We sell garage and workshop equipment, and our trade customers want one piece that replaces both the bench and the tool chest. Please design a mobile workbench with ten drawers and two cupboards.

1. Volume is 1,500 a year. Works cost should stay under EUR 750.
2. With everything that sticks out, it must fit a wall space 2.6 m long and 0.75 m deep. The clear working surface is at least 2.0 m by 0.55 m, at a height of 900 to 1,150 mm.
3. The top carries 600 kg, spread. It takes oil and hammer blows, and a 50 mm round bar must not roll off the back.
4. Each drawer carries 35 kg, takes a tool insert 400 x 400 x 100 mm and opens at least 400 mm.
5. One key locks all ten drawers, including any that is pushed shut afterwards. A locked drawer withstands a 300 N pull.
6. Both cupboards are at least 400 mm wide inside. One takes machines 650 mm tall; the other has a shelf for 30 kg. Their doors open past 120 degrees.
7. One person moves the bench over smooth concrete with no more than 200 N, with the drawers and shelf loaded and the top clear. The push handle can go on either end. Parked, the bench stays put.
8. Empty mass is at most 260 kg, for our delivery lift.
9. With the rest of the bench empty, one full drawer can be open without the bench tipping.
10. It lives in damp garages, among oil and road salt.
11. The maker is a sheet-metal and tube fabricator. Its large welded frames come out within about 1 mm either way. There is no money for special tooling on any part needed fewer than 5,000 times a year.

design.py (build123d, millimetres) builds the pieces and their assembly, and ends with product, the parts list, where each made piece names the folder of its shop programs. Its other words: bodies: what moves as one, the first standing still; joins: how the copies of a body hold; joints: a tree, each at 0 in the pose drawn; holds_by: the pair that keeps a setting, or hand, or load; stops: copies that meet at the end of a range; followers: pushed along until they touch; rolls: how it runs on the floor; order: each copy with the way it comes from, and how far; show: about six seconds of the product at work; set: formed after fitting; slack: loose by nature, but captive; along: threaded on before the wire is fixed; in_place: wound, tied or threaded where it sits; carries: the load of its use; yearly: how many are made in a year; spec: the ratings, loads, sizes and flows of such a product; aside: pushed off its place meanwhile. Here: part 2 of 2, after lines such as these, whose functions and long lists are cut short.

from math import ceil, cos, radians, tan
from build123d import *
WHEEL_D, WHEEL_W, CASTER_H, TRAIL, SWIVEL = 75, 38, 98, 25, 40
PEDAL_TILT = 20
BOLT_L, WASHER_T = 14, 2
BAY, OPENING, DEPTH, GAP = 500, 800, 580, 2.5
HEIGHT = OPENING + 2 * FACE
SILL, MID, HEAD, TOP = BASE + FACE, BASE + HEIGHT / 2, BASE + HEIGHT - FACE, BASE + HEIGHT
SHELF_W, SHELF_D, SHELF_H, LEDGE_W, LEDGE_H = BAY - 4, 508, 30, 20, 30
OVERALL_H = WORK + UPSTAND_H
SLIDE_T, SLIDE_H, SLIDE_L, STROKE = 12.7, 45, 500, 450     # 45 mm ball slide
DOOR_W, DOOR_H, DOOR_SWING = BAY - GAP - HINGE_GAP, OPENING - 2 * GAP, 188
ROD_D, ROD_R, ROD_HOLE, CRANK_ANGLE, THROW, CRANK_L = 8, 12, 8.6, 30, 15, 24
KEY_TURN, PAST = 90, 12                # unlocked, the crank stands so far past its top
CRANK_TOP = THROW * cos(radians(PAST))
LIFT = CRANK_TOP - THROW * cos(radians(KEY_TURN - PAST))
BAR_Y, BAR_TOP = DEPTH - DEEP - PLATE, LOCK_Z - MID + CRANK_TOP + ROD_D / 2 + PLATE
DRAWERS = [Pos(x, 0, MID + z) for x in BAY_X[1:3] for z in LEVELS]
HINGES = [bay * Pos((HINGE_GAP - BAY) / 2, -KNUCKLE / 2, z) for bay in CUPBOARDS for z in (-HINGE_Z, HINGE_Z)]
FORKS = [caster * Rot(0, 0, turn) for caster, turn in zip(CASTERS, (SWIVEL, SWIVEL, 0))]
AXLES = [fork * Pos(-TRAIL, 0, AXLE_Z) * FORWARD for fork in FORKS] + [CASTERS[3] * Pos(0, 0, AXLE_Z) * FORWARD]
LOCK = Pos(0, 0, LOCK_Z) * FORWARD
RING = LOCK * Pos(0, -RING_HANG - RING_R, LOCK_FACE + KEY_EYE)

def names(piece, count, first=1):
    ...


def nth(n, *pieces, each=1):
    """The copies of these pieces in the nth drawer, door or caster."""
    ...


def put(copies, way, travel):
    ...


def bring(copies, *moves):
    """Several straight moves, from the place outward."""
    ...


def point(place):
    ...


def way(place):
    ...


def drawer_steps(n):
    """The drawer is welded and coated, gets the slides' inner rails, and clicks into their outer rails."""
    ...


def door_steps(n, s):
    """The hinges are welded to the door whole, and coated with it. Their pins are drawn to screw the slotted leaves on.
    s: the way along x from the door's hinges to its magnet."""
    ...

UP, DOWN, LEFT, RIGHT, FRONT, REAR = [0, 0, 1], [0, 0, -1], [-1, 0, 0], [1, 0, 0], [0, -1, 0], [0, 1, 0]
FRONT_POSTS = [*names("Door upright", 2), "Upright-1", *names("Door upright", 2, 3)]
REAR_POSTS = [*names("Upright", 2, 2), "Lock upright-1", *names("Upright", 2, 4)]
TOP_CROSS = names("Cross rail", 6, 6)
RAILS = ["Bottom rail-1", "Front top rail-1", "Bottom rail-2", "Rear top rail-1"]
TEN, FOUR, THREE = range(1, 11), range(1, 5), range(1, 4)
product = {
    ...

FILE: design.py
    "joins": [
        # MIG welds of the frame
        *[[post, rail, "weld"] for posts, rails in ((FRONT_POSTS, RAILS[:2]), (REAR_POSTS, RAILS[2:])) for post in posts for rail in rails],
        *[[cross, rail, "weld"] for cross in names("Cross rail", 5) for rail in RAILS[::2]],
        *[[cross, rail, "weld"] for cross in TOP_CROSS for rail in RAILS[1::2]],
        *[[f"Caster pad-{n}", f"Bottom rail-{(n + 1) // 2}", "weld"] for n in FOUR],
        *[[lug, other, "weld"] for n, k in ((1, 0), (2, 4)) for lug, posts in zip(nth(n, "Handle lug", each=2), (FRONT_POSTS, REAR_POSTS))
          for other in (posts[k], TOP_CROSS[1 - n])],
        *[[carrier, other, "weld"] for n in FOUR for carrier in nth(n, "Slide carrier", each=2) for other in ("Floor-1", TOP_CROSS[n])],
        # MIG welds of the panels (stitched), of the upstand (stitched along its front and its rear foot) and of the handle
        *[["Floor-1", rail, "weld"] for rail in RAILS[::2] + names("Cross rail", 5)],
        *[[f"Partition-{n}", posts[2 * n - 1], "weld"] for n in (1, 2) for posts in (FRONT_POSTS, REAR_POSTS)],
        *[[f"End panel-{n}", other, "weld"] for n, k in ((1, 0), (2, 4)) for other in (FRONT_POSTS[k], REAR_POSTS[k], f"Cross rail-{k + 1}", TOP_CROSS[1 - n])],
        *[["Back-1", other, "weld"] for other in RAILS[2:] + REAR_POSTS],
        *[["Upstand-1", other, "weld"] for other in ("Worktop skin-1", *names("Upstand end", 2))],
        *[["Handle-1", foot, "weld"] for foot in names("Handle foot", 2)],
        # Spot welds of drawers and doors. The corner seams of fronts, trays, doors and worktop are welded too
        *[[*nth(n, piece, "Drawer tray"), "weld"] for n in TEN for piece in ("Drawer front", "Drawer catch")],
        *[[rib, f"Door-{n}", "weld"] for n in (1, 2) for rib in nth(n, "Door rib", each=2)],
        # MIG plug welds from outside, through the leaf's two holes, with the hinge opened flat in a jig
        *[[leaf, f"Door-{n}", "weld"] for n in (1, 2) for leaf in nth(n, "Hinge door leaf", each=2)],
        # Elastic polyurethane adhesive, which also fills the gap behind the skirts and seals the core's edges
        ["Worktop core-1", "Worktop skin-1", "glue"],
        ["Label-1", "End panel-1", "glue"],
        *[[*nth(n, cap, "Pull"), "press"] for n in range(1, 13) for cap in ("Left cap", "Right cap")],     # a push fit; the pull's screws pin them
        *[["Shelf-1", ledge, "rests"] for ledge in names("Ledge", 2)],
        *[[*nth(n, "Liner", "Drawer tray"), "rests"] for n in TEN],
        ["Spring pin-1", "Lock plug-1", "press"],
        ["Key ring-1", "Key head-1", "linked"],
    ],
    "joints": [
        # The slides' own stops end the stroke, and with their levers pressed a drawer comes right out
        *[{"name": f"drawer {n}", "type": "slide", "on": "carcass", "moves": f"drawer {n}", "at": point(DRAWERS[n - 1]), "axis": FRONT,
           "range": [0, STROKE], "holds_by": nth(2 * n, "Slide inner", "Slide outer")} for n in TEN],
        *[{"name": f"door {n}", "type": "hinge", "on": "carcass", "moves": f"door {n}", "at": point(HINGES[2 * n - 1]), "axis": axis,
           "range": [0, DOOR_SWING], "holds_by": nth(n, "Door", "Magnet catch")} for n, axis in ((1, DOWN), (2, UP))],
        # The lock's own stops end the turn. The key pulls out at either end, and the tumblers then hold the plug
        {"name": "key", "type": "hinge", "on": "carcass", "moves": "key", "at": point(LOCK), "axis": FRONT, "range": [0, KEY_TURN],
         "holds_by": nth(1, "Lock plug", "Lock barrel")},
        {"name": "lock bar", "type": "slide", "on": "carcass", "moves": "lock bar", "at": [0, BAR_Y, MID], "axis": UP, "range": [-LIFT, THROW - CRANK_TOP]},
        {"name": "spare key", "type": "hinge", "on": "key", "moves": "spare key", "at": point(RING), "axis": REAR, "range": [0, KEY_TURN], "slack": True},
        *[{"name": f"swivel {n}", "type": "hinge", "on": "carcass", "moves": f"fork {n}", "at": point(FORKS[n - 1]), "axis": UP} for n in THREE],
        *[{"name": f"wheel {n}", "type": "hinge", "on": f"fork {n}" if n in THREE else "carcass", "moves": f"wheel {n}",
           "at": point(AXLES[n - 1]), "axis": way(AXLES[n - 1])} for n in FOUR],
        *[{"name": f"brake {n}", "type": "hinge", "on": f"fork {n}", "moves": f"pedal {n}", "at": point(AXLES[n - 1]), "axis": way(AXLES[n - 1]),
           "range": [-2 * PEDAL_TILT, 0], "holds_by": nth(n, "Brake pedal", "Caster fork")} for n in (1, 2)],
    ],
    # The bar's weight locks the drawers. Locked or unlocked, it presses the key against a stop of the lock
    "followers": [{"joint": "lock bar", "between": ["Lock bar-1", "Lock rod-1", "Drawer catch-7"], "toward": -1}],
    "stops": [
        *[{"joint": f"drawer {n}", "at": 0, "between": nth(2 * n, "Slide inner", "Slide outer")} for n in TEN],
        *[{"joint": f"door {n}", "at": 0, "between": nth(n, "Door", "Magnet catch")} for n in (1, 2)],
        *[{"joint": f"door {n}", "at": DOOR_SWING, "between": nth(n, "Door", "End panel")} for n in (1, 2)],
    ],
    "rolls": {"along": RIGHT, "wheels": [[f"wheel {n}", f"Caster wheel-{n}"] for n in FOUR]},
    "order": [
        {"put": ["Bottom rail-1"]},
        put(names("Cross rail", 5), REAR, 50),
        put(["Bottom rail-2"], REAR, 50),
        put(names("Caster pad", 4), DOWN, 20),
        put(FRONT_POSTS + REAR_POSTS, UP, 50),
        put(["Floor-1"], UP, OPENING + 10),
        put(names("Partition", 2), UP, OPENING + 10),
        put(RAILS[1::2], UP, 50),
        # The centre carriers are set from the centre upright; the gauge holds the outer ones off them until all are welded
        put(names("Slide carrier", 8), UP, HEIGHT),
        put(TOP_CROSS, UP, 50),
        *[put(nth(n, piece, each=each), out, 30) for n, out in ((1, LEFT), (2, RIGHT)) for piece, each in (("Handle lug", 2), ("End panel", 1))],
        put(["Back-1"], REAR, 30),
        # The carcass is powder coated here; worktop, drawers, doors and handle each after their own welds
        *[put(nth(n, "Caster plate", "Caster fork", "Caster wheel") + nth(n, "Brake pedal")[:n < 3], DOWN, 30) for n in THREE],
        put(["Rigid fork-1", "Caster wheel-4"], DOWN, 30),
        *[bring(names(piece, 16)[k::4], [0, 0, -BOLT_L - 0.2], [60 * (k // 2 * 2 - 1), 60 * (k % 2 * 2 - 1), 0], [0, 0, -CASTER_H])
          for piece in ("Caster washer", "Caster bolt") for k in range(4)],
        bring(["Lock rod-1"], [0, -9, 0], [0, 0, 60]),
        {**bring(["Lock bar-1"], [0, 0, -20], [-150, 0, 0], [0, -20, 0], [0, 0, HEIGHT]), "aside": {"Lock rod-1": [0, -60, 0]}},
        put(["Lock nut-1"], UP, 60),
        put(nth(1, "Lock barrel", "Lock plug", "Key", "Key head"), FRONT, 100),
        put(["Spring pin-1"], UP, 60),
        bring(names("Guide strap", 5), [0, -40, 0], [BAY / 2, 0, 0], [0, -DEPTH, 0]),
        *[bring(nth(n, "Strap rivet", each=10), [30 * s, 0, 0], [0, -DEPTH, 0]) for n, s in ((1, 1), (2, -1))],
        {"group": "worktop", "steps": [{"put": ["Upstand-1"]}, put(["Upstand end-1"], RIGHT, 10), put(["Upstand end-2"], LEFT, 10),
                                       put(["Worktop skin-1"], DOWN, 30), put(["Worktop core-1"], DOWN, 40)]},
        put(["@worktop"], UP, 40),
        bring(names("Worktop screw", 8), [0, 0, -100], [0, -DEPTH, 0]),
        *[bring(nth(n, piece, each=each), [30 * s, 0, 0], [0, -DEPTH, 0]) for n, s in ((1, 1), (2, -1)) for piece, each in (("Ledge", 1), ("Ledge rivet", 2))],
        bring(["Shelf-1"], [0, 0, SHELF_H + 5], [0, -DEPTH, 0]),
        *door_steps(1, 1),
        *door_steps(2, -1),
        *[step for k, s in ((0, 1), (1, -1)) for step in (
            bring(names("Slide outer", 20)[k::2], [30 * s, 0, 0], [0, -DEPTH, 0]),
            bring([rivet for n in range(1 + k, 21, 2) for rivet in nth(n, "Slide rivet", each=2)], [30 * s, 0, 0], [0, -DEPTH, 0]))],
        *[step for n in TEN for step in drawer_steps(n)],
        {"group": "handle", "steps": [{"put": ["Handle-1"]}, put(names("Handle foot", 2), LEFT, 10)]},
        put(["@handle"], RIGHT, 20),
        *[put(names(piece, 4), RIGHT, 20) for piece in ("Handle washer", "Handle screw")],
        put(["Label-1"], LEFT, 10),
        put(nth(2, "Key", "Key head"), FRONT, 30),
        {"put": ["Key ring-1"], "in_place": "opened"},
    ],
    "show": [
        {"move": {"swivel 1": -SWIVEL, "swivel 2": -SWIVEL}, "seconds": 0.3},
        {"move": {"roll": 200}, "seconds": 0.9},
        {"move": {"brake 1": -2 * PEDAL_TILT, "brake 2": -2 * PEDAL_TILT}, "seconds": 0.4},
        {"move": {"drawer 4": STROKE, "door 2": 110}, "seconds": 1.1},
        {"move": {"drawer 4": 0, "door 1": 110}, "seconds": 1},
        {"move": {"drawer 7": STROKE}, "seconds": 0.8},
        {"move": {"key": KEY_TURN, "spare key": KEY_TURN}, "seconds": 0.6},
        {"move": {"drawer 7": 0, "door 1": 0, "door 2": 0}, "seconds": 1.2},
    ],
    "carries": [
        {"on": ["Worktop skin-1"], "newtons": 7350},
        {"on": ["Drawer tray-5"], "newtons": 400},
        {"on": ["Shelf-1"], "newtons": 350},
    ],
    "spec": {"size": [None, None, OVERALL_H], "grams": 233000,
             "work": [{"drive": "key", "by": "finger", "out": "lock bar", "travel": LIFT, "newtons": 15}]},
}
